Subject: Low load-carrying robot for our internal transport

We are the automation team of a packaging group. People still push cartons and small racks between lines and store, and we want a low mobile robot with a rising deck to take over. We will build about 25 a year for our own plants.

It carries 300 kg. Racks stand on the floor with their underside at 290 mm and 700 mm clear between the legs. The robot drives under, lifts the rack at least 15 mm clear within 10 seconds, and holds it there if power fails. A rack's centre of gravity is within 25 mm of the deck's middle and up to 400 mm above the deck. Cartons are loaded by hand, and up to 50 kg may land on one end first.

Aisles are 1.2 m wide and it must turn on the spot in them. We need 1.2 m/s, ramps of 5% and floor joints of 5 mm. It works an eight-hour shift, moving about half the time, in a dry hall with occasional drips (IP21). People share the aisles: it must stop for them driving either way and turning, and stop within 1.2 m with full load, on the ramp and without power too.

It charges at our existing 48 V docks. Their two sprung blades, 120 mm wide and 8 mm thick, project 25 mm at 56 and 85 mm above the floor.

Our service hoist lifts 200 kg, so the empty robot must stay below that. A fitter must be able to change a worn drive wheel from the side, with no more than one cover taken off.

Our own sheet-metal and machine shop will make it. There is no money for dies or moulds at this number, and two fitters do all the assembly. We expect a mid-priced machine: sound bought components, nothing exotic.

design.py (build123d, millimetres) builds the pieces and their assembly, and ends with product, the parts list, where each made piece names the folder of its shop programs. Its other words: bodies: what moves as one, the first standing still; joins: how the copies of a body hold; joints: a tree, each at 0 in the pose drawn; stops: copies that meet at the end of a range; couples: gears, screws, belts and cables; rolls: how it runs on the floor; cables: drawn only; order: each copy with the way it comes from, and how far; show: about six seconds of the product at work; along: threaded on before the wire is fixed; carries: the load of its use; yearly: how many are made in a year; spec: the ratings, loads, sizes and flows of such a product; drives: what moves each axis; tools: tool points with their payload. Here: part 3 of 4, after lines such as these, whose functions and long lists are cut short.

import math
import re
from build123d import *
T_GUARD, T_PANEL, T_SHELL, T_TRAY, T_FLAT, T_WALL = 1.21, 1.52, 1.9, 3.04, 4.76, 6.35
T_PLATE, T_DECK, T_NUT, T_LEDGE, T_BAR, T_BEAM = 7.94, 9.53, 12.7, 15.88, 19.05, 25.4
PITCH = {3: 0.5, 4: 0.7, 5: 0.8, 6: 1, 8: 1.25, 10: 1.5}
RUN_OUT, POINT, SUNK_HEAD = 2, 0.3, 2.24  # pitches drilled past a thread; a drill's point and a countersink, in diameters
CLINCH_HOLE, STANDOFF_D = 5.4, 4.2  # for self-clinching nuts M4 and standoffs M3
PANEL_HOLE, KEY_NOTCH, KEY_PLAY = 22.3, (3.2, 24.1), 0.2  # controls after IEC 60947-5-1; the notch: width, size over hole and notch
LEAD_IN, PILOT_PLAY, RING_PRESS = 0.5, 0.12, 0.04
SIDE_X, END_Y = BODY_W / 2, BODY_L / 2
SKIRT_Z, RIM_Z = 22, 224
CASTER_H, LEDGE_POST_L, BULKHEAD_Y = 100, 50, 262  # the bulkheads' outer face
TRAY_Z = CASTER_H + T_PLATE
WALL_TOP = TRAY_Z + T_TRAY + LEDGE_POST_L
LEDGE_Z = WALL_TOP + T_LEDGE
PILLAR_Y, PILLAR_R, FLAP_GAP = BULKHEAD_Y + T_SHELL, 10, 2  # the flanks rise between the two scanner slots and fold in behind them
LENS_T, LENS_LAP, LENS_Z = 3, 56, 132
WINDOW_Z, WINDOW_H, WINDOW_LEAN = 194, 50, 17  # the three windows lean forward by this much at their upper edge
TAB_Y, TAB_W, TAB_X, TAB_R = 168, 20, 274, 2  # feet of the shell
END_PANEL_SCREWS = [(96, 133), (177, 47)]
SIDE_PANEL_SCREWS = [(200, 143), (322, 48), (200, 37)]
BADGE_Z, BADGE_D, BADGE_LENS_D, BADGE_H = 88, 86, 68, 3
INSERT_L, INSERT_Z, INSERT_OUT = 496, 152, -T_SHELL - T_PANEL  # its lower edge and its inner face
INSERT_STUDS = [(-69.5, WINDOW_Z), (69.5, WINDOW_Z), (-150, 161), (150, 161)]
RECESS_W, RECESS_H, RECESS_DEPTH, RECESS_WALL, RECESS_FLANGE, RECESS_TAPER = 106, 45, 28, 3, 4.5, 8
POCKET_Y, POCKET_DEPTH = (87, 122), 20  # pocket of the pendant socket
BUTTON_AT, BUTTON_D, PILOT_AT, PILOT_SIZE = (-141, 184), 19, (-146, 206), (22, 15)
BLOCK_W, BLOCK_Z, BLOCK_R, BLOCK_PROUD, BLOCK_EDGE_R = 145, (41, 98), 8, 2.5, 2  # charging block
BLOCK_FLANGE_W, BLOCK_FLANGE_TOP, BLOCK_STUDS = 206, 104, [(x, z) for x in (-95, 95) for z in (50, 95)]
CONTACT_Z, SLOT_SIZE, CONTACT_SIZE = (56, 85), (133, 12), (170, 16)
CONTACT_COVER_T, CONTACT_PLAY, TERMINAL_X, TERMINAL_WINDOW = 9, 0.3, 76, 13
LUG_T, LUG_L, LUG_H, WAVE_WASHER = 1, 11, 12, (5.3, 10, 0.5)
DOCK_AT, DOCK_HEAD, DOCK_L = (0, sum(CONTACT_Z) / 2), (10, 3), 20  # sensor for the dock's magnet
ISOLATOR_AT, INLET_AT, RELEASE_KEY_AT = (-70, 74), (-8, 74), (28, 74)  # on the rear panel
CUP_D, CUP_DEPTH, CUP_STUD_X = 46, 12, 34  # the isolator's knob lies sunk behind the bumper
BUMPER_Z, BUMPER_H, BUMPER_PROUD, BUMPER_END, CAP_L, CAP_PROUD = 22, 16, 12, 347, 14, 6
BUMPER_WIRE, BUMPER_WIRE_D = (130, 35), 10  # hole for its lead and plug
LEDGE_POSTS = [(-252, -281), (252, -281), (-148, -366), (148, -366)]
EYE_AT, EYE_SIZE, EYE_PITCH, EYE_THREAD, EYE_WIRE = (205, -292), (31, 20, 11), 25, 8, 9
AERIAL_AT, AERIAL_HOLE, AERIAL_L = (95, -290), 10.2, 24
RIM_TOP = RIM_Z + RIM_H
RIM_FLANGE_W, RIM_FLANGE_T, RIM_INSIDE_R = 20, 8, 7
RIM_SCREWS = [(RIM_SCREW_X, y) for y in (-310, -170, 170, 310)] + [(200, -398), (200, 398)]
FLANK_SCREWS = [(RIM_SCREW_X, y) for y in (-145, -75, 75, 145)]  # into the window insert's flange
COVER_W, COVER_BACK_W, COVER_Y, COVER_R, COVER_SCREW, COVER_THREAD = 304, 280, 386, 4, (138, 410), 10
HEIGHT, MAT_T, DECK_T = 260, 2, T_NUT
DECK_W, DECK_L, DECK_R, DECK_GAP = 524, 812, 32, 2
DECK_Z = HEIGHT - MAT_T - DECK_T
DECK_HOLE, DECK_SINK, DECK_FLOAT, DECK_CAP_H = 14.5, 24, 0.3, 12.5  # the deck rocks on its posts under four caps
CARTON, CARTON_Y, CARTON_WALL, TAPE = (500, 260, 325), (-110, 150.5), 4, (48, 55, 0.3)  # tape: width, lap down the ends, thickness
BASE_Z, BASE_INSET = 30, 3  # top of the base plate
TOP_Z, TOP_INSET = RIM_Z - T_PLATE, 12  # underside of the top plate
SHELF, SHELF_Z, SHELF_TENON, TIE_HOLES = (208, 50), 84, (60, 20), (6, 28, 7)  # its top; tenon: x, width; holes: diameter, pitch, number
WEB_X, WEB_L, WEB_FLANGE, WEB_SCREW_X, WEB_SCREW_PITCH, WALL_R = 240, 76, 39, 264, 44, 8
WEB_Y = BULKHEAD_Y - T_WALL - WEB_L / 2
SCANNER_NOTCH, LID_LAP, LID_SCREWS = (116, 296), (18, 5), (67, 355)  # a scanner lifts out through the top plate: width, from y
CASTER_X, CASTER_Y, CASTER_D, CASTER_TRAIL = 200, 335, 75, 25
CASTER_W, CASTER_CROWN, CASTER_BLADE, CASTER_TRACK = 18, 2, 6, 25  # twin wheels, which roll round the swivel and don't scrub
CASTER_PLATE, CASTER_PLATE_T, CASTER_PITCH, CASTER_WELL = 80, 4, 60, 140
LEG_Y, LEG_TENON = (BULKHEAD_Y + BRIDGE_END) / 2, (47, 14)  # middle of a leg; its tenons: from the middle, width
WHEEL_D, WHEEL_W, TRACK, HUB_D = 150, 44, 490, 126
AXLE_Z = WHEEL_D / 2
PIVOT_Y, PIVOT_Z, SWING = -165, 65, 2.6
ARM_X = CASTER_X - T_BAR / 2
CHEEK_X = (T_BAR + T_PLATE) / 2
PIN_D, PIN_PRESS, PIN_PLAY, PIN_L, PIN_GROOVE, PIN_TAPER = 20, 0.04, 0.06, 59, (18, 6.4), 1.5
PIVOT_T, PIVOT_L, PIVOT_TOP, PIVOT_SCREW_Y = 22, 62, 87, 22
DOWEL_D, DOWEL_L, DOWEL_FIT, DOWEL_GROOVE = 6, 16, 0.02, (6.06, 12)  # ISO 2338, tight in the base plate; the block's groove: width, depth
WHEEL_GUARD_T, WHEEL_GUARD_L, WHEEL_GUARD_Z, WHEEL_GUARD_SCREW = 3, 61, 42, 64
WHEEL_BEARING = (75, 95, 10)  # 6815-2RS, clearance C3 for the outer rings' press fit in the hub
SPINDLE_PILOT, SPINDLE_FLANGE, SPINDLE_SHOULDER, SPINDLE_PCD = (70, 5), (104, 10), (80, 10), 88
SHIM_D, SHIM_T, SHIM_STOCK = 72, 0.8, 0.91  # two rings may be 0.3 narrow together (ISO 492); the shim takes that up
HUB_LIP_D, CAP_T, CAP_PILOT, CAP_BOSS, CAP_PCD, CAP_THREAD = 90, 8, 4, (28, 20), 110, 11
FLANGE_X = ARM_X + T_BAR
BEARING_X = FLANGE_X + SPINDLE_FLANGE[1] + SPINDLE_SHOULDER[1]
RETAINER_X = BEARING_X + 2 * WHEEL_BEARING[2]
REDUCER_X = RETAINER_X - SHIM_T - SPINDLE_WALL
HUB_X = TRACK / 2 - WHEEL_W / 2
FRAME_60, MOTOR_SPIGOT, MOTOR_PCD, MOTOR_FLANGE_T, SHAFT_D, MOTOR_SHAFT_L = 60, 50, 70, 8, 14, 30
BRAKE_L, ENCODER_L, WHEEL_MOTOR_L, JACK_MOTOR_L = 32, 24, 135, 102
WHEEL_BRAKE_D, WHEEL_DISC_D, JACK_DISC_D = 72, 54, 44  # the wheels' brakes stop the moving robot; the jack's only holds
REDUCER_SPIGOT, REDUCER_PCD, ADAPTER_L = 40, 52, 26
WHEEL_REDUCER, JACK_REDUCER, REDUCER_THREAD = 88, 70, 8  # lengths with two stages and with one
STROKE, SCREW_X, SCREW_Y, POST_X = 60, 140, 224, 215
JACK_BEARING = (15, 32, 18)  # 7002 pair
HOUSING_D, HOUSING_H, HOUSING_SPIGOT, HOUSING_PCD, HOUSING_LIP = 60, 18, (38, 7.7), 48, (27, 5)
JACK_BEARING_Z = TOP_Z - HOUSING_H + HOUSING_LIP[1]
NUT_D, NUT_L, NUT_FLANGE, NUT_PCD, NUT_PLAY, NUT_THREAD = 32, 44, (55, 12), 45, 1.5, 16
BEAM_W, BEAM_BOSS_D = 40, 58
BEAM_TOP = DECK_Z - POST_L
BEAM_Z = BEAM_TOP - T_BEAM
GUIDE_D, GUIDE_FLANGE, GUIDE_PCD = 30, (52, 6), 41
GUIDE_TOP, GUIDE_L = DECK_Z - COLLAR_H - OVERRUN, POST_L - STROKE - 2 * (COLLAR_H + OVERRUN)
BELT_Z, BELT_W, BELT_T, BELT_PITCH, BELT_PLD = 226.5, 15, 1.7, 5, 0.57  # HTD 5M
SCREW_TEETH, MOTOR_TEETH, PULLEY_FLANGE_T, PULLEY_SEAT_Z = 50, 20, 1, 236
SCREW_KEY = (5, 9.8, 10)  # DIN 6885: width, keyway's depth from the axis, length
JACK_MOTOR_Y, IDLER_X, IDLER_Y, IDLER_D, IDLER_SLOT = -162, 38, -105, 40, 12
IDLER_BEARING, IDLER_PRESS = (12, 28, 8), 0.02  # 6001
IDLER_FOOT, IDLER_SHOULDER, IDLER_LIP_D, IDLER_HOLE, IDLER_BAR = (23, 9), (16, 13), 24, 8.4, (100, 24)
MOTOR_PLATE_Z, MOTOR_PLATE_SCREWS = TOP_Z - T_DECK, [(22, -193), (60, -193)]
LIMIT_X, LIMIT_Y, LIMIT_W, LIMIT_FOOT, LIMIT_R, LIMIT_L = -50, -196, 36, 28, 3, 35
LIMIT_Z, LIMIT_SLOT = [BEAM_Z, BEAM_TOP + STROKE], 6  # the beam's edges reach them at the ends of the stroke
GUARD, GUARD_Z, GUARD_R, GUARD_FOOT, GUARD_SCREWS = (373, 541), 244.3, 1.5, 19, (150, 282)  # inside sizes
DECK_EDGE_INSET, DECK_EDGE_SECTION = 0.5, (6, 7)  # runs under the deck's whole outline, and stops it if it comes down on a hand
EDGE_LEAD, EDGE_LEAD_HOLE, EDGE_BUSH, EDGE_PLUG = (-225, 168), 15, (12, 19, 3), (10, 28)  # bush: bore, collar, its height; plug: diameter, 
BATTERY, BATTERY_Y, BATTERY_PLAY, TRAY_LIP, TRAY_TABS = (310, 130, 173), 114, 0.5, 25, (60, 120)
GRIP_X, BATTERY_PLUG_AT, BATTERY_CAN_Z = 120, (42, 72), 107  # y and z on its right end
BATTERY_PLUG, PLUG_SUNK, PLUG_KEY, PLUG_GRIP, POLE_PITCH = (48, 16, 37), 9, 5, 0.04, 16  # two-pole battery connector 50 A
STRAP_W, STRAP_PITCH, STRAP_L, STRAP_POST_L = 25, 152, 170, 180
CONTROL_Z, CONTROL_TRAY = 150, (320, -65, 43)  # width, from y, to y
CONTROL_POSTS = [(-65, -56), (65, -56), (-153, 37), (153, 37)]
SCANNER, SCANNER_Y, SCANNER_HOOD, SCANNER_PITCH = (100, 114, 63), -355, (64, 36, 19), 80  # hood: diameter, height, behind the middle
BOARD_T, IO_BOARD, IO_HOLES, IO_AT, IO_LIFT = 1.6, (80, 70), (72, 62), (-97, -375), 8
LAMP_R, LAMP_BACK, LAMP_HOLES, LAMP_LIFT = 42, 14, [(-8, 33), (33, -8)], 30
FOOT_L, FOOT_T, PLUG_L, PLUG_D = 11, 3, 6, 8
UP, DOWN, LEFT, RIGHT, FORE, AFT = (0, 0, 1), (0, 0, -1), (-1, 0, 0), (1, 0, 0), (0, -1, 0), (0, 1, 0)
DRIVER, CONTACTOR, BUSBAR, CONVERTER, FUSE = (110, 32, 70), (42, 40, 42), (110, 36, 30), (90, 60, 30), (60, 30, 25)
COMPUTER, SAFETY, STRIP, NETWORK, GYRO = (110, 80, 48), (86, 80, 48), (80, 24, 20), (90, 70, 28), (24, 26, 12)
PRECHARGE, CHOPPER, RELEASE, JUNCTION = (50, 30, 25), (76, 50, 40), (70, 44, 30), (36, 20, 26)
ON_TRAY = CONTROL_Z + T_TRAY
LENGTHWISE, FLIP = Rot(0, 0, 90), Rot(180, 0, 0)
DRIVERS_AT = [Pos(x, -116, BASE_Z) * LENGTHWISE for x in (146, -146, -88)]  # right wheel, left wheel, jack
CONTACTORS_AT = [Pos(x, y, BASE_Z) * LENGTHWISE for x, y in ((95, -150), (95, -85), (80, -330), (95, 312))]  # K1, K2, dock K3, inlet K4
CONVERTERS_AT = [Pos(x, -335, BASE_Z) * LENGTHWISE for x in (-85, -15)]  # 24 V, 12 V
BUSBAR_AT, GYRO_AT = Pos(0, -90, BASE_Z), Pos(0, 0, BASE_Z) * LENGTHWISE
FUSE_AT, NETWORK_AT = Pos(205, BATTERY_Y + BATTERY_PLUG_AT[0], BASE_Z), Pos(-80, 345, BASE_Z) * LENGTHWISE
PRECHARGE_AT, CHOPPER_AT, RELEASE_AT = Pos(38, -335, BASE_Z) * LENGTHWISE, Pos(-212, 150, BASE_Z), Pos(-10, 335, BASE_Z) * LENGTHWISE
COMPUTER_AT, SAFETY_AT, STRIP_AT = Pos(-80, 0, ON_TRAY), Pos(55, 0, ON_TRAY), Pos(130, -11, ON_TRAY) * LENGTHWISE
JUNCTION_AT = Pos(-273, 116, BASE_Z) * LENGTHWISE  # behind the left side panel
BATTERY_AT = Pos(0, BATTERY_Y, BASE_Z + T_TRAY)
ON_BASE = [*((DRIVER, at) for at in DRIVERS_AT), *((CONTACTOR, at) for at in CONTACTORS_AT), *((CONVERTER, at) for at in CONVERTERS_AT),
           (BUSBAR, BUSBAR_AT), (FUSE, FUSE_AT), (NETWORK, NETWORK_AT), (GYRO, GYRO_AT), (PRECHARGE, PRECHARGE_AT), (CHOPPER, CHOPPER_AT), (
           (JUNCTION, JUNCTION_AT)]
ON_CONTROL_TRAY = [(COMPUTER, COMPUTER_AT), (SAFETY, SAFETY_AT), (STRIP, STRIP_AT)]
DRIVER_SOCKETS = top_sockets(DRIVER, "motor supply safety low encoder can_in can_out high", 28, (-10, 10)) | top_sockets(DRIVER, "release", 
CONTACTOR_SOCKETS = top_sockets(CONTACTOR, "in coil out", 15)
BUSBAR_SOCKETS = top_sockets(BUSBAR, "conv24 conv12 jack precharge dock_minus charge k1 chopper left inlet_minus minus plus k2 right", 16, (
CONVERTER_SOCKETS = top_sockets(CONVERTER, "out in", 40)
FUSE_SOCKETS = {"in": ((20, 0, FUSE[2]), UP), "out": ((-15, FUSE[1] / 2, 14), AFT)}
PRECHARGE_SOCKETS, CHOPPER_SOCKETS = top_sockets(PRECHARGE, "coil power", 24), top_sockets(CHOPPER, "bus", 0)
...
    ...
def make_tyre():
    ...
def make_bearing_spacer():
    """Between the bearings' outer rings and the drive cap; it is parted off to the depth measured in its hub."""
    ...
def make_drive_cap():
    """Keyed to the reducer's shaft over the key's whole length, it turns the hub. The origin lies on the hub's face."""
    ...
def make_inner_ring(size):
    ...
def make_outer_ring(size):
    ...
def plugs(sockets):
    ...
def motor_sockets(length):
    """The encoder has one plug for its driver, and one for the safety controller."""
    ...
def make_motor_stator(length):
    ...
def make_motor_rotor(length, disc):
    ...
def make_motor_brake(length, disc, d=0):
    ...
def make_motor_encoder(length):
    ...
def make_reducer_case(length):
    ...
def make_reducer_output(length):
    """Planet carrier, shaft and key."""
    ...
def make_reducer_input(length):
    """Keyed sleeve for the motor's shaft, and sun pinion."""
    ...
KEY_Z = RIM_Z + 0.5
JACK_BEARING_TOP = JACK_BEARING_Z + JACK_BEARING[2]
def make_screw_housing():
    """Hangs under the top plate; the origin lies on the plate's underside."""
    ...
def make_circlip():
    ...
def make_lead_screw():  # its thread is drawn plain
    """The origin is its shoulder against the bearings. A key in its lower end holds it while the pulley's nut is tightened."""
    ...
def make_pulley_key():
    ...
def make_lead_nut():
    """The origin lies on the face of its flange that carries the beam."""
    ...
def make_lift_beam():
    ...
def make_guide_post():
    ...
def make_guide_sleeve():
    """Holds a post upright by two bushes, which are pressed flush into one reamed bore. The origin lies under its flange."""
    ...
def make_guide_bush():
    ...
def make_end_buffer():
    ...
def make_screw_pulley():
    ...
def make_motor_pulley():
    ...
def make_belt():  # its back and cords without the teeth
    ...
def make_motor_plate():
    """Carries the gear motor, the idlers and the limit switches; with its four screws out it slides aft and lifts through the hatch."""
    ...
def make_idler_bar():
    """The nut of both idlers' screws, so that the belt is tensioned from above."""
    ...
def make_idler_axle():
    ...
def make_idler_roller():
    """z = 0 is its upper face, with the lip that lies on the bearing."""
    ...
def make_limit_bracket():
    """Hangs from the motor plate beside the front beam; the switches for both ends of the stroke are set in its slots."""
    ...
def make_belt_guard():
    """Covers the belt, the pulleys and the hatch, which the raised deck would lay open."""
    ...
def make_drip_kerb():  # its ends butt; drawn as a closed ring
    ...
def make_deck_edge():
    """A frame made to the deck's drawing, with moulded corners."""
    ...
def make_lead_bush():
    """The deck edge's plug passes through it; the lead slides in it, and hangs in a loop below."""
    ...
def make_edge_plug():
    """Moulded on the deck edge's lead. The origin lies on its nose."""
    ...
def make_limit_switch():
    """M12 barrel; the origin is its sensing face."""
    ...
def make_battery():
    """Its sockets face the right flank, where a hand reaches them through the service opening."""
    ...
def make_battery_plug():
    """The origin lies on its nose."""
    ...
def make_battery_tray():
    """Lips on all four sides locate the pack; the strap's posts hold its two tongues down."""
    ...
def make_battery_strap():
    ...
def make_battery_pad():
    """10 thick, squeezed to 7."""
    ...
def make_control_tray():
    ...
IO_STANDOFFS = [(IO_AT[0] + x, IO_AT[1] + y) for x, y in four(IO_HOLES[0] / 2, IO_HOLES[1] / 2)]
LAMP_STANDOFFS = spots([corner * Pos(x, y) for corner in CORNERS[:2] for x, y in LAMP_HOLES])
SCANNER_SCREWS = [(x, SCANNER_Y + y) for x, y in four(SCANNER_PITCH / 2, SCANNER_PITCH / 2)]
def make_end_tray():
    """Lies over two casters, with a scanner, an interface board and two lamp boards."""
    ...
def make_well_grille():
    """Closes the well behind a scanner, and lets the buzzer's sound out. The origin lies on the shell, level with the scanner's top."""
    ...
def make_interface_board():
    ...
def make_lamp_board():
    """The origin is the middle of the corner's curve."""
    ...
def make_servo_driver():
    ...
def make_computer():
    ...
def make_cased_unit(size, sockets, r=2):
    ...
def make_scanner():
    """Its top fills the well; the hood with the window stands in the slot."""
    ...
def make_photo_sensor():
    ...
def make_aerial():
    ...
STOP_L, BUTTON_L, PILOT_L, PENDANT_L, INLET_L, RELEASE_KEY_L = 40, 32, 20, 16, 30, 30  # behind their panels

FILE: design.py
def key_lug(wall):
    """On a control's barrel, it lies in the notch of its hole."""
    wide, over = (size - KEY_PLAY for size in KEY_NOTCH)
    with Locations((0, over - PANEL_HOLE / 2, 0)):
        Box(wide, wide, wall - KEY_PLAY, align=(Align.CENTER, Align.MAX, Align.MAX))


def make_stop_button():
    with BuildPart() as button:
        turned([(0, -STOP_L), (22, -STOP_L, 1), (22, 0), (29, 0), (29, 8, 1), (20, 8), (20, 16), (38, 17), (38, 30), (0, 30)])
        fillet(button.faces().sort_by(Axis.Z)[-1].edges(), 7)
        key_lug(RECESS_WALL)
    return button.part


def make_start_button():
    with BuildPart() as button:
        turned([(0, -BUTTON_L), (BUTTON_D, -BUTTON_L, 1), (BUTTON_D, 0), (22, 0), (22, 2, 1), (16, 2), (16, 1), (15, 1), (15, 2), (0, 2)])
    return button.part


def make_pilot_lamp():
    with BuildPart() as lamp:
        block(PILOT_SIZE[1], PILOT_SIZE[0], 0, 2.5, 2)
        rod(8, -PILOT_L, 0)
    return lamp.part


def make_pendant_socket():
    with BuildPart() as socket:
        turned([(0, -PENDANT_L), (12, -PENDANT_L, LEAD_IN), (12, 0), (17, 0), (17, 7, 1), (10, 7), (10, 1), (0, 1)])
    return socket.part


def make_charging_inlet():
    with BuildPart() as inlet:
        turned([(0, -INLET_L), (22, -INLET_L, 1), (22, 0), (32, 0), (32, 5, 1.5), (18, 5), (18, -10), (0, -10)])
        key_lug(T_PANEL)
    return inlet.part


def make_release_switch():
    with BuildPart() as switch:
        turned([(0, -RELEASE_KEY_L), (22, -RELEASE_KEY_L, 1), (22, 0), (29, 0), (29, 6, 1.5), (0, 6)])
        block(2, 9, -8, 6, mode=Mode.SUBTRACT)  # for its key
        key_lug(T_PANEL)
    return switch.part


def make_dock_sensor():
    """The origin lies under its head."""
    with BuildPart() as sensor:
        turned([(0, -DOCK_L), (8, -DOCK_L, LEAD_IN), (8, 0), (DOCK_HEAD[0], 0), (*DOCK_HEAD, LEAD_IN), (0, DOCK_HEAD[1])])
    return sensor.part


def make_cable_lug():
    with BuildPart() as lug:
        with BuildSketch():
            with Locations((-LUG_L / 2, 0)):
                SlotCenterToCenter(LUG_L, WAVE_WASHER[1])
            holes([(0, 0)], WAVE_WASHER[0])
        extrude(amount=LUG_T)
        with Locations((-LUG_L, 0)):
            Cylinder(3, LUG_H, align=(Align.CENTER, Align.CENTER, Align.MIN))
    return lug.part


def make_isolator_knob():
    with BuildPart() as knob:
        turned([(0, -12), (22, -12, 1), (22, 0), (42, 0), (42, 3, 1), (0, 3)])
        block(8, 36, 3, 10, 3)
    return knob.part


def make_isolator_body():
    with BuildPart() as body:
        block(*ISOLATOR_BODY[:2], -RECESS_WALL - ISOLATOR_BODY[2], -RECESS_WALL, 4)
        rod(22, -14, 0, Mode.SUBTRACT)
        plugs(ISOLATOR_SOCKETS)
    return body.part


def make_ring_nut(d):
    with BuildPart() as nut:
        turned([(d, 0), (d + 6, 0), (d + 6, 5, LEAD_IN), (d, 5)])
    return nut.part


# ---------------------------------------------------------------- standard parts
def hexagon(flats, z0, z1, mode=Mode.ADD):
    extrude(Pos(0, 0, z0) * outline(ring(flats / math.cos(math.pi / 6), 6, 0)), z1 - z0, mode=mode)


def tapped(d, start, end, pitch=None, male=False):
    return {"male": male, "d": d, "pitch": pitch or PITCH[d], "from": start, "to": end}


def make_cap_screw(d, length):
    head, key = {3: (5.5, 2.5), 4: (7, 3), 5: (8.5, 4), 6: (10, 5), 8: (13, 6)}[d]
    with BuildPart() as screw:
        turned([(0, -length), (d, -length, min(0.12 * d, 0.6)), (d, 0), (head, 0), (head, d, 0.09 * d), (0, d)])
        hexagon(key, 0.45 * d, d, Mode.SUBTRACT)
    return screw.part


def make_button_screw(d, length):
    head, key = {3: (5.7, 2), 4: (7.6, 2.5), 5: (9.5, 3), 6: (10.5, 4), 8: (14, 5)}[d]
    high = 0.55 * d
    with BuildPart() as screw:
        with BuildSketch(Plane.XZ):
            with BuildLine():
                Polyline((0.62 * key, high), (0, high), (0, -length), (0.38 * d, -length), (d / 2, 0.12 * d - length), (d / 2, 0), (head / 2, 0), (head / 2, 0.15 * high))
                RadiusArc((head / 2, 0.15 * high), (0.62 * key, high), -0.62 * head)
            make_face()
        revolve(axis=Axis.Z)
        hexagon(key, 0.4 * high, high, Mode.SUBTRACT)
    return screw.part


def make_sunk_screw(d, length):
    head = SUNK_HEAD * d
    with BuildPart() as screw:
        turned([(0, -length), (d, -length, 0.1 * d), (d, (d - head) / 2), (head, 0), (0, 0)])
        hexagon({4: 2.5, 5: 3, 6: 4, 8: 5}[d], -0.44 * d, 0, Mode.SUBTRACT)
    return screw.part


def make_set_screw(d, length):
    with BuildPart() as screw:
        turned([(0, -length), (d, -length, 0.12 * d), (d, 0), (0, 0)])
        hexagon(d / 2, -0.5 * d, 0, Mode.SUBTRACT)
    return screw.part


def make_nut(d, high):
    flats = {4: 7, 5: 8, 8: 13, 10: 16, 12: 18}[d]
    with BuildPart() as nut:
        hexagon(flats, 0, high)
        with BuildSketch(Plane.XZ):
            Polygon((d / 2, 0), (flats / 2, 0), (0.6 * flats, 0.08 * flats), (0.6 * flats, high - 0.08 * flats), (flats / 2, high), (d / 2, high), align=None)
        revolve(axis=Axis.Z, mode=Mode.INTERSECT)
    return nut.part


def make_washer(bore, d, t):
    with BuildPart() as washer:
        turned([(bore, 0), (d, 0), (d, t), (bore, t)])
    return washer.part


def make_dowel():
    with BuildPart() as dowel:
        turned([(0, 0), (DOWEL_D, 0, 0.6), (DOWEL_D, DOWEL_L, 0.6), (0, DOWEL_L)])
    return dowel.part


def make_clinch_nut():
    with BuildPart() as nut:
        turned([(4, -0.9), (CLINCH_HOLE, -0.9), (CLINCH_HOLE, 0), (7.9, 0), (7.9, 2), (4, 2)])
    return nut.part


def make_standoff(length):
    with BuildPart() as standoff:
        turned([(3, 0), (STANDOFF_D, 0), (STANDOFF_D, length), (3, length)])
    return standoff.part


def make_stud(length, d=4):
    with BuildPart() as stud:
        turned([(0, 0), (d, 0), (d, length, 0.12 * d), (0, length)])
    return stud.part


SPACER_STUD, SPACER_THREAD = {5: 8, 6: 10}, 14


def make_spacer(d, length):
    """Hexagon spacer, a stud below and a thread above."""
    with BuildPart() as spacer:
        hexagon({5: 8, 6: 10}[d], 0, length)
        turned([(0, -SPACER_STUD[d]), (d, -SPACER_STUD[d], LEAD_IN), (d, 0), (0, 0)])
        drilled(Pos(0, 0, length), d, SPACER_THREAD)
    return spacer.part


def spacer_threads(d, length):
    return [tapped(d, (0, 0, 0), (0, 0, -SPACER_STUD[d]), male=True), tapped(d, (0, 0, length), (0, 0, length - SPACER_THREAD))]


# ---------------------------------------------------------------- where things stand
def at_z(points, z, turn=Rot()):
    return [Pos(x, y, z) * turn for x, y in points]


def axle(x, y=0, z=AXLE_Z):
    """A place on the right and on the left, with z pointing outward."""
    return [Pos(side * x, y, z) * Rot(0, 90 * side, 0) for side in SIDES]


def flanks(points, out):
    return [on_side(side, y, z, out) for side in SIDES for y, z in points]


def each(places, inner):
    return [place * at for place in places for at in inner]


BULKHEADS_AT = each(ENDS, [Plane.XZ.offset(BULKHEAD_Y - T_WALL).location])
STOPS_AT = flanks([(0, WINDOW_Z)], INSERT_OUT - RECESS_DEPTH)
BUTTONS_AT, PILOTS_AT = flanks([BUTTON_AT], -T_SHELL), flanks([PILOT_AT], -T_SHELL)
PENDANTS_AT = flanks([PENDANT_AT], INSERT_OUT - POCKET_DEPTH)
FRONT, REAR = on_end(ENDS[0]), on_end(ENDS[1])
ISOLATOR_PLACE, INLET_PLACE, RELEASE_KEY_PLACE = REAR * Pos(*ISOLATOR_AT, T_PANEL - CUP_DEPTH), REAR * Pos(*INLET_AT, T_PANEL), REAR * Pos(*RELEASE_KEY_AT, T_PANEL)
BLOCK_BACK = BLOCK_PROUD - T_DECK
TERMINALS_AT = each([FRONT], at_z([(TERMINAL_X, z) for z in CONTACT_Z], BLOCK_BACK - T_TRAY, FLIP))  # on the contacts' backs
DOCK_PLACE = FRONT * Pos(*DOCK_AT, BLOCK_BACK - DOCK_HEAD[1] - 0.2)
BATTERY_PLUG_PLACE = BATTERY_AT * Pos(BATTERY[0] / 2 - PLUG_SUNK, *BATTERY_PLUG_AT)
EDGE_PORT = JUNCTION_SOCKETS["edge"][0]

EDGE_PLUG_PLACE = JUNCTION_AT * Pos(EDGE_PORT)
TRAY_TOP = TRAY_Z + T_TRAY
SCANNERS_AT = each(ENDS, [Pos(0, SCANNER_Y, TRAY_TOP)])
IO_BOARDS_AT = each(ENDS, [Pos(*IO_AT, TRAY_Z + IO_LIFT)])
LAMPS_AT = each(CORNERS, [Pos(0, 0, TRAY_Z + LAMP_LIFT)])
EYES_AT = each(ENDS, at_z(pair(*EYE_AT), LEDGE_Z))
AERIAL_PLACE = ENDS[1] * Pos(*AERIAL_AT, LEDGE_Z)
CASTERS = four(CASTER_X, CASTER_Y)
CASTER_WHEELS = [(x + side * CASTER_TRACK / 2, y + CASTER_TRAIL) for x, y in CASTERS for side in SIDES]
WHEEL_GUARDS_AT = [Plane((side * FLANGE_X, 0, AXLE_Z), (0, side, 0), (side, 0, 0)).location for side in SIDES]
REDUCERS_AT, WHEEL_MOTORS_AT = axle(REDUCER_X), axle(REDUCER_X - WHEEL_REDUCER)
JACK_REDUCER_AT = Pos(0, JACK_MOTOR_Y, MOTOR_PLATE_Z) * LENGTHWISE
JACK_MOTOR_AT = JACK_REDUCER_AT * Pos(0, 0, -JACK_REDUCER)
MOTOR_PULLEY_AT = Pos(0, JACK_MOTOR_Y, BELT_Z) * LENGTHWISE
IDLER_SEAT, STRAP_Z = TOP_Z + IDLER_SHOULDER[1], BASE_Z + T_TRAY + STRAP_POST_L
LIMITS_AT = [Pos(LIMIT_X, BEAM_W / 2 - SCREW_Y + 1.5, z) * Rot(-90, 0, 0) for z in LIMIT_Z]
PIVOT_BLOCKS_AT = [Plane((side * x, PIVOT_Y, PIVOT_Z), (0, side * way, 0), (side * way, 0, 0)).location for side in SIDES for x, way in zip(PIVOT_X, (1, -1))]
PANEL_NUTS_AT = each([FRONT, REAR], at_z(both(END_PANEL_SCREWS), 0)) + flanks(both(SIDE_PANEL_SCREWS), 0)


def put(part, places):
    return [place * part for place in places]


if __name__ == "__main__":
    m4_nut, m12_nut, clinch_nut = make_nut(4, 3.2), make_nut(12, 6), make_clinch_nut()
    assembly = Compound(children=[
        Pos(0, 0, BASE_Z - T_PLATE) * make_base_plate(),  # Base plate-1
        BULKHEADS_AT[0] * make_front_bulkhead(),  # Front bulkhead-1
        BULKHEADS_AT[1] * make_bulkhead(),  # Bulkhead-1
        *put(make_cable_shelf(), each(ENDS, [Pos(0, T_WALL - BULKHEAD_Y, SHELF_Z - T_FLAT)])),  # Cable shelf
        *put(make_cable_bush(), BULKHEADS_AT),  # Cable bush
        *put(make_caster_bridge(), each(ENDS[1:], at_z(pair(CASTER_X, -CASTER_Y), 0))),  # Caster bridge
        *put(make_tray_support(), each(at_z(pair(CASTER_X, -LEG_Y), 0), ENDS)),  # Tray support
        *put(make_caster_shield(), each(ENDS, at_z(pair(CASTER_X, -CASTER_Y), BASE_Z))),  # Caster shield
        *put(make_corner_web(), [ENDS[0] * Pos(WEB_X, WEB_Y), ENDS[1] * Pos(WEB_X, -WEB_Y)]),  # Corner web
        ENDS[0] * Pos(WEB_X, -WEB_Y) * make_right_pivot_web(),  # Right pivot web-1
        ENDS[1] * Pos(WEB_X, WEB_Y) * make_left_pivot_web(),  # Left pivot web-1
        Pos(0, 0, TOP_Z) * make_top_plate(),  # Top plate-1
        *put(make_sunk_screw(6, 16), at_z(WEB_SCREWS, RIM_Z)),  # Top plate screw
        *put(make_caster_plate(), at_z(CASTERS, 0)),  # Caster plate
        *put(make_caster_fork(), at_z(CASTERS, 0)),  # Caster fork
        *put(make_caster_wheel(), at_z(CASTER_WHEELS, CASTER_D / 2, Rot(0, 90, 0))),  # Caster wheel
        *put(make_cap_screw(8, 12), each(at_z(CASTERS, 0), at_z(CASTER_SCREWS, CASTER_H - CASTER_PLATE_T, FLIP))),  # Caster screw
        *put(make_swing_arm(), [Plane.YZ.offset(x).location for x in (ARM_X, -FLANGE_X)]),  # Swing arm
        *put(make_caster_cheek(), [Plane.YZ.offset(side * CASTER_X + x - T_PLATE / 2).location for side in SIDES for x in (CHEEK_X, -CHEEK_X)]),  # Caster cheek
        *put(make_caster_pad(), at_z([(side * CASTER_X, -CASTER_Y) for side in SIDES], CASTER_H)),  # Caster pad
        *put(make_pivot_pin(), axle(CASTER_X, PIVOT_Y, PIVOT_Z)),  # Pivot pin
        *put(make_set_screw(6, 12), at_z([(side * CASTER_X, PIVOT_Y) for side in SIDES], PIVOT_Z + PIN_GROOVE[0] / 2 + 12)),  # Pin set screw
        *put(make_pivot_block(), PIVOT_BLOCKS_AT),  # Pivot block
        *put(make_pivot_bush(), each(PIVOT_BLOCKS_AT, [Pos(0, 0, PIVOT_T / 2)])),  # Pivot bush
        *put(make_dowel(), at_z(DOWELS, BASE_Z - T_PLATE)),  # Pivot dowel
        *put(make_cap_screw(8, 65), at_z(PIVOT_SCREWS, PIVOT_TOP)),  # Pivot screw
        *put(make_droop_buffer(), at_z(BUFFERS, BASE_Z)),  # Droop buffer
        *put(make_wheel_guard(), WHEEL_GUARDS_AT),  # Wheel guard
        *put(make_button_screw(5, 12), each(WHEEL_GUARDS_AT, at_z(pair(WHEEL_GUARD_SCREW, 0), WHEEL_GUARD_T))),  # Wheel guard screw
        *put(make_wheel_spindle(), axle(FLANGE_X)),  # Wheel spindle
        *put(make_cap_screw(6, 30), each(axle(ARM_X), at_z(ring(SPINDLE_PCD, 6, 90), 0, FLIP))),  # Spindle screw
        *put(make_inner_ring(WHEEL_BEARING), each(axle(BEARING_X), [Pos(), Pos(0, 0, WHEEL_BEARING[2])])),  # Wheel bearing inner
        *put(make_outer_ring(WHEEL_BEARING), each(axle(BEARING_X), [Pos(), Pos(0, 0, WHEEL_BEARING[2])])),  # Wheel bearing outer
        *put(make_retainer_shim(), axle(RETAINER_X - SHIM_T)),  # Retainer shim
        *put(make_bearing_retainer(), axle(RETAINER_X)),  # Bearing retainer
        *put(make_cap_screw(5, 20), each(axle(RETAINER_X + T_FLAT), at_z(ring(REDUCER_PCD, 4), 0))),  # Retainer screw
        *put(make_wheel_hub(), axle(HUB_X)),  # Wheel hub
        *put(make_tyre(), axle(HUB_X)),  # Tyre
        *put(make_bearing_spacer(), axle(RETAINER_X)),  # Bearing spacer
        *put(make_drive_cap(), axle(HUB_X + WHEEL_W)),  # Drive cap
        *put(make_cap_screw(6, 16), each(axle(HUB_X + WHEEL_W + CAP_T), at_z(ring(CAP_PCD, 6, 0), 0))),  # Cap screw
        *put(make_reducer_case(WHEEL_REDUCER), REDUCERS_AT),  # Wheel reducer case
        *put(make_reducer_output(WHEEL_REDUCER), REDUCERS_AT),  # Wheel reducer output
        *put(make_reducer_input(WHEEL_REDUCER), REDUCERS_AT),  # Wheel reducer input
        *put(make_motor_stator(WHEEL_MOTOR_L), WHEEL_MOTORS_AT),  # Wheel motor stator
        *put(make_motor_rotor(WHEEL_MOTOR_L, WHEEL_DISC_D), WHEEL_MOTORS_AT),  # Wheel motor rotor
        *put(make_motor_brake(WHEEL_MOTOR_L, WHEEL_DISC_D, WHEEL_BRAKE_D), WHEEL_MOTORS_AT),  # Wheel motor brake
        *put(make_motor_encoder(WHEEL_MOTOR_L), WHEEL_MOTORS_AT),  # Wheel motor encoder
        *put(make_cap_screw(5, 16), each([*WHEEL_MOTORS_AT, JACK_MOTOR_AT], at_z(ring(MOTOR_PCD, 4), -MOTOR_FLANGE_T, FLIP))),  # Motor screw
        JACK_REDUCER_AT * make_reducer_case(JACK_REDUCER),  # Jack reducer case-1
        JACK_REDUCER_AT * make_reducer_output(JACK_REDUCER),  # Jack reducer output-1
        JACK_REDUCER_AT * make_reducer_input(JACK_REDUCER),  # Jack reducer input-1
        JACK_MOTOR_AT * make_motor_stator(JACK_MOTOR_L),  # Jack motor stator-1
        JACK_MOTOR_AT * make_motor_rotor(JACK_MOTOR_L, JACK_DISC_D),  # Jack motor rotor-1
        JACK_MOTOR_AT * make_motor_brake(JACK_MOTOR_L, JACK_DISC_D),  # Jack motor brake-1
        JACK_MOTOR_AT * make_motor_encoder(JACK_MOTOR_L),  # Jack motor encoder-1
        Pos(0, 0, MOTOR_PLATE_Z) * make_motor_plate(),  # Motor plate-1
        *put(make_sunk_screw(5, 16), at_z(both(MOTOR_PLATE_SCREWS), RIM_Z)),  # Motor plate screw
        *put(make_sunk_screw(5, 16), at_z(REDUCER_SCREWS, TOP_Z)),  # Reducer screw
        MOTOR_PULLEY_AT * make_motor_pulley(),  # Motor pulley-1
        MOTOR_PULLEY_AT * Pos(-SHAFT_D / 2 - 5, 0, BELT_W / 2) * Rot(0, -90, 0) * make_set_screw(4, 5),  # Pulley set screw-1
        Pos(0, 0, BELT_Z) * make_belt(),  # Belt-1
        *put(make_idler_axle(), at_z(IDLERS, TOP_Z)),  # Idler axle
        *put(make_inner_ring(IDLER_BEARING), at_z(IDLERS, IDLER_SEAT)),  # Idler bearing inner
        *put(make_outer_ring(IDLER_BEARING), at_z(IDLERS, IDLER_SEAT)),  # Idler bearing outer
        *put(make_idler_roller(), at_z(IDLERS, BELT_Z + BELT_W + 1, FLIP)),  # Idler roller
        *put(make_washer(8.4, 16, 1.6), at_z(IDLERS, IDLER_SEAT + IDLER_BEARING[2])),  # Idler washer
        *put(make_button_screw(8, 45), at_z(IDLERS, IDLER_SEAT + IDLER_BEARING[2] + 1.6)),  # Idler screw
        Pos(0, IDLER_Y, MOTOR_PLATE_Z - T_NUT) * make_idler_bar(),  # Idler bar-1
        *put(make_screw_housing(), at_z(SCREWS, TOP_Z)),  # Screw housing
        *put(make_cap_screw(5, 25), at_z(ring(HOUSING_PCD, 4, about=SCREWS), TOP_Z - HOUSING_H, FLIP)),  # Housing screw
        *put(make_inner_ring(JACK_BEARING), at_z(SCREWS, JACK_BEARING_Z)),  # Jack bearing inner
        *put(make_outer_ring(JACK_BEARING), at_z(SCREWS, JACK_BEARING_Z)),  # Jack bearing outer
        *put(make_circlip(), at_z(SCREWS, JACK_BEARING_TOP)),  # Circlip
        *put(make_lead_screw(), at_z(SCREWS, JACK_BEARING_Z)),  # Lead screw
        *put(make_pulley_key(), each(at_z(SCREWS, KEY_Z), [Pos(SCREW_KEY[1] - 0.3 - SCREW_KEY[0], 0)])),  # Pulley key
        *put(make_screw_pulley(), at_z(SCREWS, BELT_Z)),  # Screw pulley
        *put(m12_nut, at_z(SCREWS, PULLEY_SEAT_Z)),  # Pulley nut
        *put(make_lead_nut(), at_z(SCREWS, BEAM_Z)),  # Lead nut
        *put(make_cap_screw(6, 25), each(at_z(SCREWS, BEAM_Z - NUT_FLANGE[1]), at_z(NUT_SCREWS, 0, FLIP))),  # Lead nut screw
        *put(make_lift_beam(), at_z([(0, -SCREW_Y), (0, SCREW_Y)], BEAM_Z)),  # Lift beam
        *put(make_guide_post(), at_z(POSTS, BEAM_TOP)),  # Guide post
        *put(make_sunk_screw(8, 40), at_z(POSTS, BEAM_Z, FLIP)),  # Post screw
        *put(make_end_buffer(), at_z(POSTS, BEAM_TOP) + at_z(POSTS, DECK_Z, FLIP)),  # End buffer
        *put(make_guide_sleeve(), at_z(POSTS, RIM_Z)),  # Guide sleeve
        *put(make_guide_bush(), at_z(POSTS, GUIDE_TOP - GUIDE_L) + at_z(POSTS, GUIDE_TOP, FLIP)),  # Guide bush
        *put(make_cap_screw(5, 12), at_z(ring(GUIDE_PCD, 4, about=POSTS), RIM_Z + GUIDE_FLANGE[1])),  # Bush screw
        Pos(LIMIT_X, 0) * make_limit_bracket(),  # Limit bracket-1
        *put(make_cap_screw(5, 10), at_z(LIMIT_SCREWS, MOTOR_PLATE_Z - T_TRAY, FLIP)),  # Bracket screw
        *put(make_limit_switch(), LIMITS_AT),  # Limit switch
        *put(m12_nut, [Pos(LIMIT_X, y, z) * Rot(turn, 0, 0) for y, turn in ((LIMIT_Y, 90), (LIMIT_Y + T_TRAY, -90)) for z in LIMIT_Z]),  # Switch nut
        Pos(0, 0, RIM_Z) * make_drip_kerb(),  # Drip kerb-1
        Pos() * make_belt_guard(),  # Belt guard-1
        *put(make_cap_screw(5, 8), at_z(four(*GUARD_SCREWS), RIM_Z + T_GUARD)),  # Guard screw
        Pos(0, 0, DECK_Z) * make_deck_plate(),  # Deck plate-1
        Pos(0, 0, DECK_Z - DECK_EDGE_SECTION[1]) * make_deck_edge(),  # Deck edge-1
        Pos(*EDGE_LEAD, RIM_Z) * make_lead_bush(),  # Lead bush-1
        JUNCTION_AT * make_cased_unit(JUNCTION, JUNCTION_SOCKETS),  # Edge junction-1
        EDGE_PLUG_PLACE * make_edge_plug(),  # Edge plug-1
        *put(make_deck_cap(), at_z(POSTS, DECK_Z)),  # Deck cap
        *put(make_sunk_screw(8, 25), at_z(POSTS, DECK_Z + DECK_CAP_H)),  # Deck screw
        Pos(0, 0, HEIGHT - MAT_T) * make_deck_mat(),  # Deck mat-1
        *put(make_carton(), at_z([(0, y) for y in CARTON_Y], HEIGHT)),  # Carton
        Pos(0, BATTERY_Y, BASE_Z) * make_battery_tray(),  # Battery tray-1
        BATTERY_AT * make_battery(),  # Battery-1
        BATTERY_PLUG_PLACE * make_battery_plug(),  # Battery plug-1
        *put(make_spacer(6, STRAP_POST_L), at_z(STRAP_POSTS, BASE_Z + T_TRAY)),  # Strap post
        BATTERY_AT * Pos(0, 0, BATTERY[2]) * make_battery_pad(),  # Battery pad-1
        Pos(0, BATTERY_Y, STRAP_Z) * make_battery_strap(),  # Battery strap-1
        *put(make_cap_screw(6, 12), at_z(STRAP_POSTS, STRAP_Z + T_FLAT)),  # Strap screw
        *put(make_servo_driver(), DRIVERS_AT),  # Servo driver
        *put(make_cased_unit(CONTACTOR, CONTACTOR_SOCKETS, 12), CONTACTORS_AT),  # Contactor
        CONVERTERS_AT[0] * make_cased_unit(CONVERTER, CONVERTER_SOCKETS),  # Converter 24 V-1
        CONVERTERS_AT[1] * make_cased_unit(CONVERTER, CONVERTER_SOCKETS),  # Converter 12 V-1
        BUSBAR_AT * make_cased_unit(BUSBAR, BUSBAR_SOCKETS),  # Distribution block-1
        FUSE_AT * make_cased_unit(FUSE, FUSE_SOCKETS, 6),  # Main fuse-1
        NETWORK_AT * make_cased_unit(NETWORK, NETWORK_SOCKETS),  # Network unit-1
        GYRO_AT * make_cased_unit(GYRO, GYRO_SOCKETS),  # Inertial sensor-1
        PRECHARGE_AT * make_cased_unit(PRECHARGE, PRECHARGE_SOCKETS),  # Precharge relay-1
        CHOPPER_AT * make_cased_unit(CHOPPER, CHOPPER_SOCKETS),  # Brake chopper-1
        RELEASE_AT * make_cased_unit(RELEASE, RELEASE_SOCKETS),  # Brake release unit-1
        *put(make_cap_screw(4, 10), feet(ON_BASE + ON_CONTROL_TRAY)),  # Unit screw
        *put(make_spacer(5, CONTROL_Z - BASE_Z), at_z(CONTROL_POSTS, BASE_Z)),  # Tray post
        Pos(0, 0, CONTROL_Z) * make_control_tray(),  # Control tray-1
        *put(clinch_nut, at_z(spots(feet(ON_CONTROL_TRAY)), CONTROL_Z, FLIP)),  # Tray nut
        *put(make_cap_screw(5, 12), at_z(CONTROL_POSTS, ON_TRAY)),  # Tray screw
        COMPUTER_AT * make_computer(),  # Computer-1
        SAFETY_AT * make_cased_unit(SAFETY, SAFETY_SOCKETS),  # Safety controller-1
        STRIP_AT * make_cased_unit(STRIP, STRIP_SOCKETS),  # Terminal strip-1
        *put(make_end_tray(), each(ENDS, [Pos(0, 0, TRAY_Z)])),  # End tray
        *put(make_scanner(), SCANNERS_AT),  # Laser scanner
        *put(make_cap_screw(5, 10), each(ENDS, at_z(SCANNER_SCREWS, TRAY_Z, FLIP))),  # Scanner screw
        *put(make_well_grille(), each(ENDS, [Pos(0, -PILLAR_Y, TRAY_TOP + SCANNER[2])])),  # Well grille
        *put(make_scanner_lid(), each(ENDS, [Pos(0, 0, RIM_Z)])),  # Scanner lid
        *put(make_cap_screw(5, 8), at_z(four(*LID_SCREWS), RIM_Z + T_PANEL)),  # Lid screw
        *put(make_standoff(IO_LIFT), each(ENDS, at_z(IO_STANDOFFS, TRAY_Z))),  # Board standoff
        *put(make_standoff(LAMP_LIFT), each(ENDS, at_z(LAMP_STANDOFFS, TRAY_Z))),  # Lamp standoff
        *put(make_interface_board(), IO_BOARDS_AT),  # Interface board
        *put(make_lamp_board(), LAMPS_AT),  # Lamp board
        *put(make_cap_screw(3, 6), each(ENDS, at_z(IO_STANDOFFS, TRAY_Z + IO_LIFT + BOARD_T) + at_z(LAMP_STANDOFFS, TRAY_Z + LAMP_LIFT + BOARD_T))),  # Board screw
        *put(make_spacer(6, LEDGE_POST_L), each(ENDS, at_z(LEDGE_POSTS, TRAY_TOP))),  # Ledge post
        *put(make_ledge(), each(ENDS, [Pos(0, 0, WALL_TOP)])),  # Ledge
        *put(make_sunk_screw(6, 25), each(ENDS, at_z(LEDGE_POSTS, LEDGE_Z))),  # Ledge screw
        *put(make_photo_sensor(), EYES_AT),  # Photo sensor
        *put(make_cap_screw(3, 16), each(ENDS, at_z(eye_screws(), LEDGE_Z + EYE_SIZE[2]))),  # Sensor screw
        AERIAL_PLACE * make_aerial(),  # Aerial-1
        AERIAL_PLACE * Pos(0, 0, -T_LEDGE) * FLIP * make_nut(10, 5),  # Aerial nut-1
        Pos() * make_shell(),  # Shell-1
        *put(make_cap_screw(6, 10), at_z(four(TAB_X, TAB_Y), BASE_Z + T_SHELL)),  # Shell screw
        *put(make_button_screw(5, 8), FLAPS_AT),  # Flap screw
        *put(clinch_nut, each(PANEL_NUTS_AT, [Pos(0, 0, -T_SHELL) * FLIP])),  # Panel nut
        *put(make_button_screw(4, 6), each(PANEL_NUTS_AT, [Pos(0, 0, T_PANEL)])),  # Panel screw
        *put(make_corner_lens(), each(CORNERS, [Pos(0, 0, LENS_Z)])),  # Corner lens
        side_sheet(1, INSERT_OUT, T_PANEL) * make_right_window_insert(),  # Right window insert-1
        side_sheet(-1, INSERT_OUT, T_PANEL) * make_left_window_insert(),  # Left window insert-1
        *put(clinch_nut, each(ENDS, at_z(FLANK_SCREWS, RIM_Z - T_PANEL, FLIP))),  # Flank nut
        Plane.YZ.offset(SIDE_X + INSERT_OUT).location * make_right_recess(),  # Right recess-1
        Rot(0, 0, 180) * Plane.YZ.offset(SIDE_X + INSERT_OUT).location * make_left_recess(),  # Left recess-1
        *put(make_stud(12), each(flanks(INSERT_STUDS, 0), [FLIP])),  # Insert stud
        *put(m4_nut, each(flanks(INSERT_STUDS[:2], INSERT_OUT - RECESS_FLANGE) + flanks(INSERT_STUDS[2:], INSERT_OUT), [FLIP])),  # Insert nut
        *put(make_stop_button(), STOPS_AT),  # Stop button
        *put(make_start_button(), BUTTONS_AT),  # Start button
        *put(make_ring_nut(22), each(STOPS_AT, [Pos(0, 0, -RECESS_WALL) * FLIP]) + each([INLET_PLACE, RELEASE_KEY_PLACE], [Pos(0, 0, -T_PANEL) * FLIP])),  # Ring nut
        *put(make_ring_nut(BUTTON_D), each(BUTTONS_AT, [Pos(0, 0, -T_PANEL) * FLIP])),  # Button nut
        *put(make_pilot_lamp(), PILOTS_AT),  # Pilot lamp
        *put(make_nut(8, 4), each(PILOTS_AT, [Pos(0, 0, -T_PANEL) * FLIP])),  # Lamp nut
        *put(make_pendant_socket(), PENDANTS_AT),  # Pendant socket
        *put(m12_nut, each(PENDANTS_AT, [Pos(0, 0, -RECESS_WALL) * FLIP])),  # Socket nut
        *put(make_side_panel(), [side_sheet(side, 0, T_PANEL) for side in SIDES]),  # Side panel
        *put(make_badge_bezel(), flanks([(0, BADGE_Z)], T_PANEL)),  # Badge bezel
        *put(make_badge_lens(), flanks([(0, BADGE_Z)], T_PANEL)),  # Badge lens
        FRONT * make_front_panel(),  # Front panel-1
        FRONT * make_charging_block(),  # Charging block-1

        *put(make_stud(25), each([FRONT], at_z(BLOCK_STUDS, T_PANEL, FLIP))),  # Block stud
        *put(make_charging_contact(), each([FRONT], at_z([(0, z) for z in CONTACT_Z], BLOCK_BACK - T_TRAY))),  # Charging contact
        *put(make_stud(12, 5), each(TERMINALS_AT, [Pos(0, 0, -T_TRAY)])),  # Terminal stud
        *put(make_cable_lug(), TERMINALS_AT),  # Cable lug
        *put(make_washer(*WAVE_WASHER), each(TERMINALS_AT, [Pos(0, 0, LUG_T)])),  # Terminal washer
        *put(make_nut(5, 4.7), each(TERMINALS_AT, [Pos(0, 0, LUG_T + WAVE_WASHER[2])])),  # Terminal nut
        FRONT * Pos(0, 0, BLOCK_BACK) * make_contact_cover(),  # Contact cover-1
        DOCK_PLACE * make_dock_sensor(),  # Dock sensor-1
        FRONT * Pos(*DOCK_AT, BLOCK_BACK - CONTACT_COVER_T) * FLIP * make_nut(8, 4),  # Dock sensor nut-1
        *put(m4_nut, each([FRONT], at_z(BLOCK_STUDS, BLOCK_BACK - CONTACT_COVER_T, FLIP))),  # Block nut
        REAR * make_rear_panel(),  # Rear panel-1
        REAR * Pos(*ISOLATOR_AT) * make_isolator_cup(),  # Isolator cup-1
        *put(make_stud(10), each([REAR], at_z(CUP_STUDS, T_PANEL, FLIP))),  # Cup stud
        *put(m4_nut, each([REAR], at_z(CUP_STUDS, -RECESS_FLANGE, FLIP))),  # Cup nut
        ISOLATOR_PLACE * make_isolator_knob(),  # Isolator knob-1
        ISOLATOR_PLACE * make_isolator_body(),  # Isolator body-1
        INLET_PLACE * make_charging_inlet(),  # Charging inlet-1
        RELEASE_KEY_PLACE * make_release_switch(),  # Release switch-1
        *put(make_bumper(), each(ENDS, [Pos(0, 0, BUMPER_Z)])),  # Bumper
        *put(make_bumper_cap(), flanks(pair(BUMPER_END - CAP_L / 2, BUMPER_Z + BUMPER_H / 2), 0)),  # Bumper cap
        *put(make_rim_half(), each(ENDS, [Pos(0, 0, RIM_Z)])),  # Rim half
        *put(make_sunk_screw(6, 16), each(ENDS, at_z(RIM_SCREWS, RIM_Z + RIM_FLANGE_T))),  # Rim screw
        *put(make_sunk_screw(4, 12), each(ENDS, at_z(FLANK_SCREWS, RIM_Z + RIM_FLANGE_T))),  # Flank screw
        *put(make_rim_cover(), each(ENDS, [Pos(0, 0, RIM_Z)])),  # Rim cover
        *put(make_button_screw(4, 10), at_z(four(*COVER_SCREW), RIM_TOP + T_PANEL)),  # Cover screw
    ])


# ---------------------------------------------------------------- harness
BEND = 3.5  # least bend radius of a cable, in diameters
PLUS, MINUS, POWER, SAFE, DATA, SIGNAL = "#c0281e rubber", "black rubber", "#e07818 rubber", "#e6c200 rubber", "#2f8f4f rubber", "#8a8d90 rubber"


def terminal(place, point, way):
    """Where a cable ends, and the way in which it leaves."""
    return (place * Pos(point)).position, (place * Pos(way)).position - place.position


def plugged(place, sockets, out=PLUG_L):
    return {name: terminal(place, Vector(point) + Vector(way) * out, way) for name, (point, way) in sockets.items()}


def behind(places, depth):
    return [terminal(place, (0, 0, -depth), DOWN) for place in places]


def lead(d, finish, start, end, route, arm=None, carried=0):
    """Each word of the route is a corner: the coordinates that change, or a bare letter for the far plug's. A moving body carries the last corners."""
    corners = [start[0]]
    for word in route.split():
        new = {axis: float(value) if value else getattr(end[0], axis.upper()) for axis, value in re.findall(r"([xyz])([-\d]*)", word)}
        corners.append(Vector([new.get(axis, value) for axis, value in zip("xyz", corners[-1])]))
    corners.append(end[0])
    through = [(0, *start)]
    for k, (a, b, c) in enumerate(zip(corners, corners[1:], corners[2:]), 1):
        into, out = (b - a).normalized(), (c - b).normalized()
        reach = BEND * d * math.tan(math.radians(into.get_angle(out)) / 2)
        through += [(k, b - into * reach, into), (k, b + out * reach, out)]
    through.append((len(corners) - 1, end[0], -end[1]))
    return {"d": d, "finish": finish, "through": [[arm if arm and k >= len(corners) - 1 - carried else "frame", [round(v, 2) for v in point], [round(v, 3) for v in way]]
                                                  for k, point, way in through]}


battery = plugged(BATTERY_AT, BATTERY_SOCKETS) | plugged(BATTERY_PLUG_PLACE, BATTERY_POLES, 0)
fuse, bars = plugged(FUSE_AT, FUSE_SOCKETS), plugged(BUSBAR_AT, BUSBAR_SOCKETS)
precharge, chopper, release = plugged(PRECHARGE_AT, PRECHARGE_SOCKETS), plugged(CHOPPER_AT, CHOPPER_SOCKETS), plugged(RELEASE_AT, RELEASE_SOCKETS)
isolator, rail = plugged(ISOLATOR_PLACE, ISOLATOR_SOCKETS), plugged(STRIP_AT, STRIP_SOCKETS)
computer, safety = plugged(COMPUTER_AT, COMPUTER_SOCKETS), plugged(SAFETY_AT, SAFETY_SOCKETS)
network, gyro, junction = plugged(NETWORK_AT, NETWORK_SOCKETS), plugged(GYRO_AT, GYRO_SOCKETS), plugged(JUNCTION_AT, JUNCTION_SOCKETS)
k1, k2, k3, k4 = (plugged(at, CONTACTOR_SOCKETS) for at in CONTACTORS_AT)
to_24, to_12 = (plugged(at, CONVERTER_SOCKETS) for at in CONVERTERS_AT)
drivers, scanners = [plugged(at, DRIVER_SOCKETS) for at in DRIVERS_AT], [plugged(at, SCANNER_SOCKETS) for at in SCANNERS_AT]
motors = [*(plugged(at, motor_sockets(WHEEL_MOTOR_L)) for at in WHEEL_MOTORS_AT), plugged(JACK_MOTOR_AT, motor_sockets(JACK_MOTOR_L))]
boards = [plugged(at, {name: ((x, y, 0), UP) for name, (x, y) in IO_PLUGS.items()}, IO_PLUG_H) for at in IO_BOARDS_AT]
lamps, limits = [terminal(at, LAMP_PLUG, LEFT) for at in LAMPS_AT], [terminal(at, (0, 0, LIMIT_L + PLUG_L), UP) for at in LIMITS_AT]
stops, starts, pilots, pendants = behind(STOPS_AT, STOP_L), behind(BUTTONS_AT, BUTTON_L), behind(PILOTS_AT, PILOT_L), behind(PENDANTS_AT, PENDANT_L)
eyes, bumpers = behind(EYES_AT, 0), behind([on_end(end) * Pos(*BUMPER_WIRE) for end in ENDS], 0)
inlet_plus, inlet_minus, inlet_coil, inlet_pilot = behind([INLET_PLACE * Pos(x, y) for x, y in four(5, 5)], INLET_L)
key_release, key_state = behind([RELEASE_KEY_PLACE * Pos(x, 0) for x in (-5, 5)], RELEASE_KEY_L)
(aerial,), (dock_sensor,) = behind([AERIAL_PLACE], AERIAL_L), behind([DOCK_PLACE], DOCK_L)
deck_edge = terminal(Pos(), (DECK_EDGE_INSET + DECK_EDGE_SECTION[0] - DECK_W / 2, EDGE_LEAD[1], DECK_Z - DECK_EDGE_SECTION[1] / 2), RIGHT)
edge_plug = terminal(EDGE_PLUG_PLACE, (0, 0, EDGE_PLUG[1]), UP)
dock_minus, dock_plus = (terminal(at, (-LUG_L, 0, LUG_H), UP) for at in TERMINALS_AT)

# The harness is laid before the jack goes on; the ties that hold it to the shelves, trays and posts are left out
# Rails
#   48 V, 50 A: battery (40 Ah; load and charge share one port behind its protection board) - plug - main fuse - isolator's first pole - first bar of the distribution block; 10 mm2.
#   48 V drives: first bar - contactors K1 and K2 in series - second bar, fused 20 A, 20 A and 10 A for the three drivers and 15 A for the brake chopper; 2 x 2.5 mm2.
#     The precharge relay fills the drivers' capacitors through 47 ohms before K1 and K2 shut. Each contactor's mirror contact reports back on its coil lead.
#   48 V charging, 16 A: front contacts - K3, or rear inlet - K4; then the isolator's second pole - fuse 20 A - first bar; 4 mm2, with a minus lead from each.
#     So the isolator parts the bars from the battery and from both chargers at once. The safety controller shuts K3 while the dock sensor finds the dock
#     and the wheels stand. The charger's 24 V pilot pins shut K4; they also tell the safety controller, which then bars driving.
#   24 V, 8 A: converter on the first bar - terminal strip - safety controller (with scanners, coils, drivers' logic and brakes), interface boards, network unit,
#     brake release unit, pilot lamps. If the supply fails, the release unit's cells hold the strip up for 2 s and report it, so that the motors still ramp down.
#   12 V, 6 A: converter on the first bar - computer, which gives the inertial sensor 5 V. Each interface board makes its own 5 V, 0.1 A.
# Drives and inputs
#   Wheel motors (10 A, 31 A peak) and jack motor (5 A, 16 A peak): drivers 1, 2 and 3 (15 A, 45 A peak), each by an orange cable, 4 x 1.5 + 2 x 0.5 mm2.
#   Brakes (24 V; wheels 0.8 A, jack 0.3 A): the brake output of their driver, by the thin pair of the same cable. In service the motors do the braking, at 2.2 m/s2.
#     With all power lost the wheels' brakes do the same: 1000 N stop 470 kg from 1.57 m/s in 0.58 m (0.75 m down 5%), with 290 J in each. The scanners' fields allow for that.
#   Encoders: their driver by a green cable, and the safety controller by a yellow one. From their speed and direction it switches the scanners' fields:
#     long ahead at full speed, short when creeping and docking. The flanks are out of the scanners' sight, so it holds a turn on the spot to 0.3 m/s at the corners.
#     It holds reverse to 1.2 m/s through the drivers' SLS, because braking in reverse with a high rack takes weight off the tyres.
#   Jack limit switches: inputs "low" and "high" of driver 3. Drivers and battery talk to the computer over CAN, the safety controller over a link of its own.
#   Scanners: monitored inputs of the safety controller, by yellow cables. The motors ramp the robot down, and it drives on by itself once the field is clear.
#   Stop buttons and bumpers: likewise. After the ramp (SS1) K1 and K2 open, all three drivers lose their torque and the brakes drop; a start button resets this.
#   Safety edge under the deck: another such input. It sets driver 3's safe direction (SDI), and the deck rises. Its yellow lead hangs in a loop for the stroke,
#     and plugs into a junction behind the left side panel; unplugged there, it draws out through its bush and comes away with the deck.
#   Key switch at the rear: lets the release unit's own cells lift both wheel brakes through the drivers' release inputs, so that a stopped or flat robot
#     can be pushed; its second contact makes the safety controller keep the torque off.
CABLES = [
    # battery, drive and charging circuits
    lead(6, PLUS, battery["plus"], fuse["in"], "x"),
    lead(6, PLUS, fuse["out"], isolator["in"], "y245 x60 y275z y335 xy355"),
    lead(6, PLUS, isolator["out"], bars["plus"], "y350 y330z55 y290 x165y185 y135 y70z124 y-10 x y"),
    lead(6, MINUS, battery["minus"], bars["minus"], "x220 y85 x165 y60z140 y x"),
    lead(6, PLUS, bars["k1"], k1["in"], "z90 y-95z125 z155 x y"),
    lead(6, PLUS, k1["out"], k2["in"], "z90 y-155z110 z145 y"),
    lead(6, PLUS, k2["out"], bars["k2"], "z120 y-20 x y"),
    lead(6, MINUS, bars["right"], drivers[0]["supply"], "z130 x100y x"),
    lead(6, MINUS, bars["left"], drivers[1]["supply"], "z70 x-40z108 z150 x y"),
    lead(6, MINUS, bars["jack"], drivers[2]["supply"], "z130 x-50 xy"),
    lead(5, PLUS, dock_plus, k3["in"], "y-375 z45 x110 z100 xy"),
    lead(5, PLUS, k3["out"], isolator["dock"], "z100 x50y-285 z60 y-215 y-190z85 z165 x185y-120 y180 z50 x150y200 x70y270 y300 y330z"),
    lead(5, MINUS, dock_minus, bars["dock_minus"], "y-390 x105y-350 y-265 x45y-205 y-130 z95 xy"),
    lead(5, PLUS, inlet_plus, k4["in"], "y340 x40z100 x65 xy"),
    lead(5, PLUS, k4["out"], isolator["inlet"], "z96 xy349 y363z"),
    lead(5, PLUS, isolator["charge"], bars["charge"], "y320 y285z64 y196 x176 z132 y-45 x y"),
    lead(5, MINUS, inlet_minus, bars["inlet_minus"], "y385 x40y360 y310 y285z58 y190 x193 z141 y-44 x yz100"),
    lead(3, SIGNAL, inlet_coil, k4["coil"], "y360 y350z90 y x"),
    lead(4, MINUS, bars["precharge"], precharge["power"], "z90 x60y-160 y-185 y-215z y-260 y-280z80 y-305 xy"),
    lead(5, MINUS, bars["chopper"], chopper["bus"], "z80 y-40z120 x-165 y105 xy"),
    # motors with their brakes, and encoders
    lead(7, POWER, drivers[0]["motor"], motors[0]["power"], "z150 y-100 xy-65 z", "right arm", 1),
    lead(7, POWER, drivers[1]["motor"], motors[1]["power"], "z135 x-190 y-105 x z", "left arm", 2),
    lead(7, POWER, drivers[2]["motor"], motors[2]["power"], "z140 y-105 x-25 x15z x65 y"),
    lead(5, DATA, drivers[0]["encoder"], motors[0]["encoder"], "z140 x85 z y-100 xy-45", "right arm", 1),
    lead(5, DATA, drivers[1]["encoder"], motors[1]["encoder"], "z130 x-85y-90 x z100 y-55z", "left arm", 3),
    lead(5, DATA, drivers[2]["encoder"], motors[2]["encoder"], "z130 x-65y-125 x-30 x55z y"),
    lead(3, SIGNAL, limits[0], drivers[2]["low"], "y z120 x"),
    lead(3, SIGNAL, limits[1], drivers[2]["high"], "y-135 z125 y x-90 xz115"),
    # brake release
    lead(4, MINUS, rail["release"], release["supply"], "z195 x165 y185 z x35 x-15y235 y290 y310z85 y335 xy"),
    lead(3, SIGNAL, key_release, release["key"], "y385 x-5z95 y xz80"),
    lead(3, SIGNAL, release["right"], drivers[0]["release"], "z90 x30 z60 x170y180 y130 y70z120 y0 xy-25 y"),
    lead(3, SIGNAL, release["left"], drivers[1]["release"], "z90 x-95 y290z60 y195 x-170 y110z145 y xz120"),
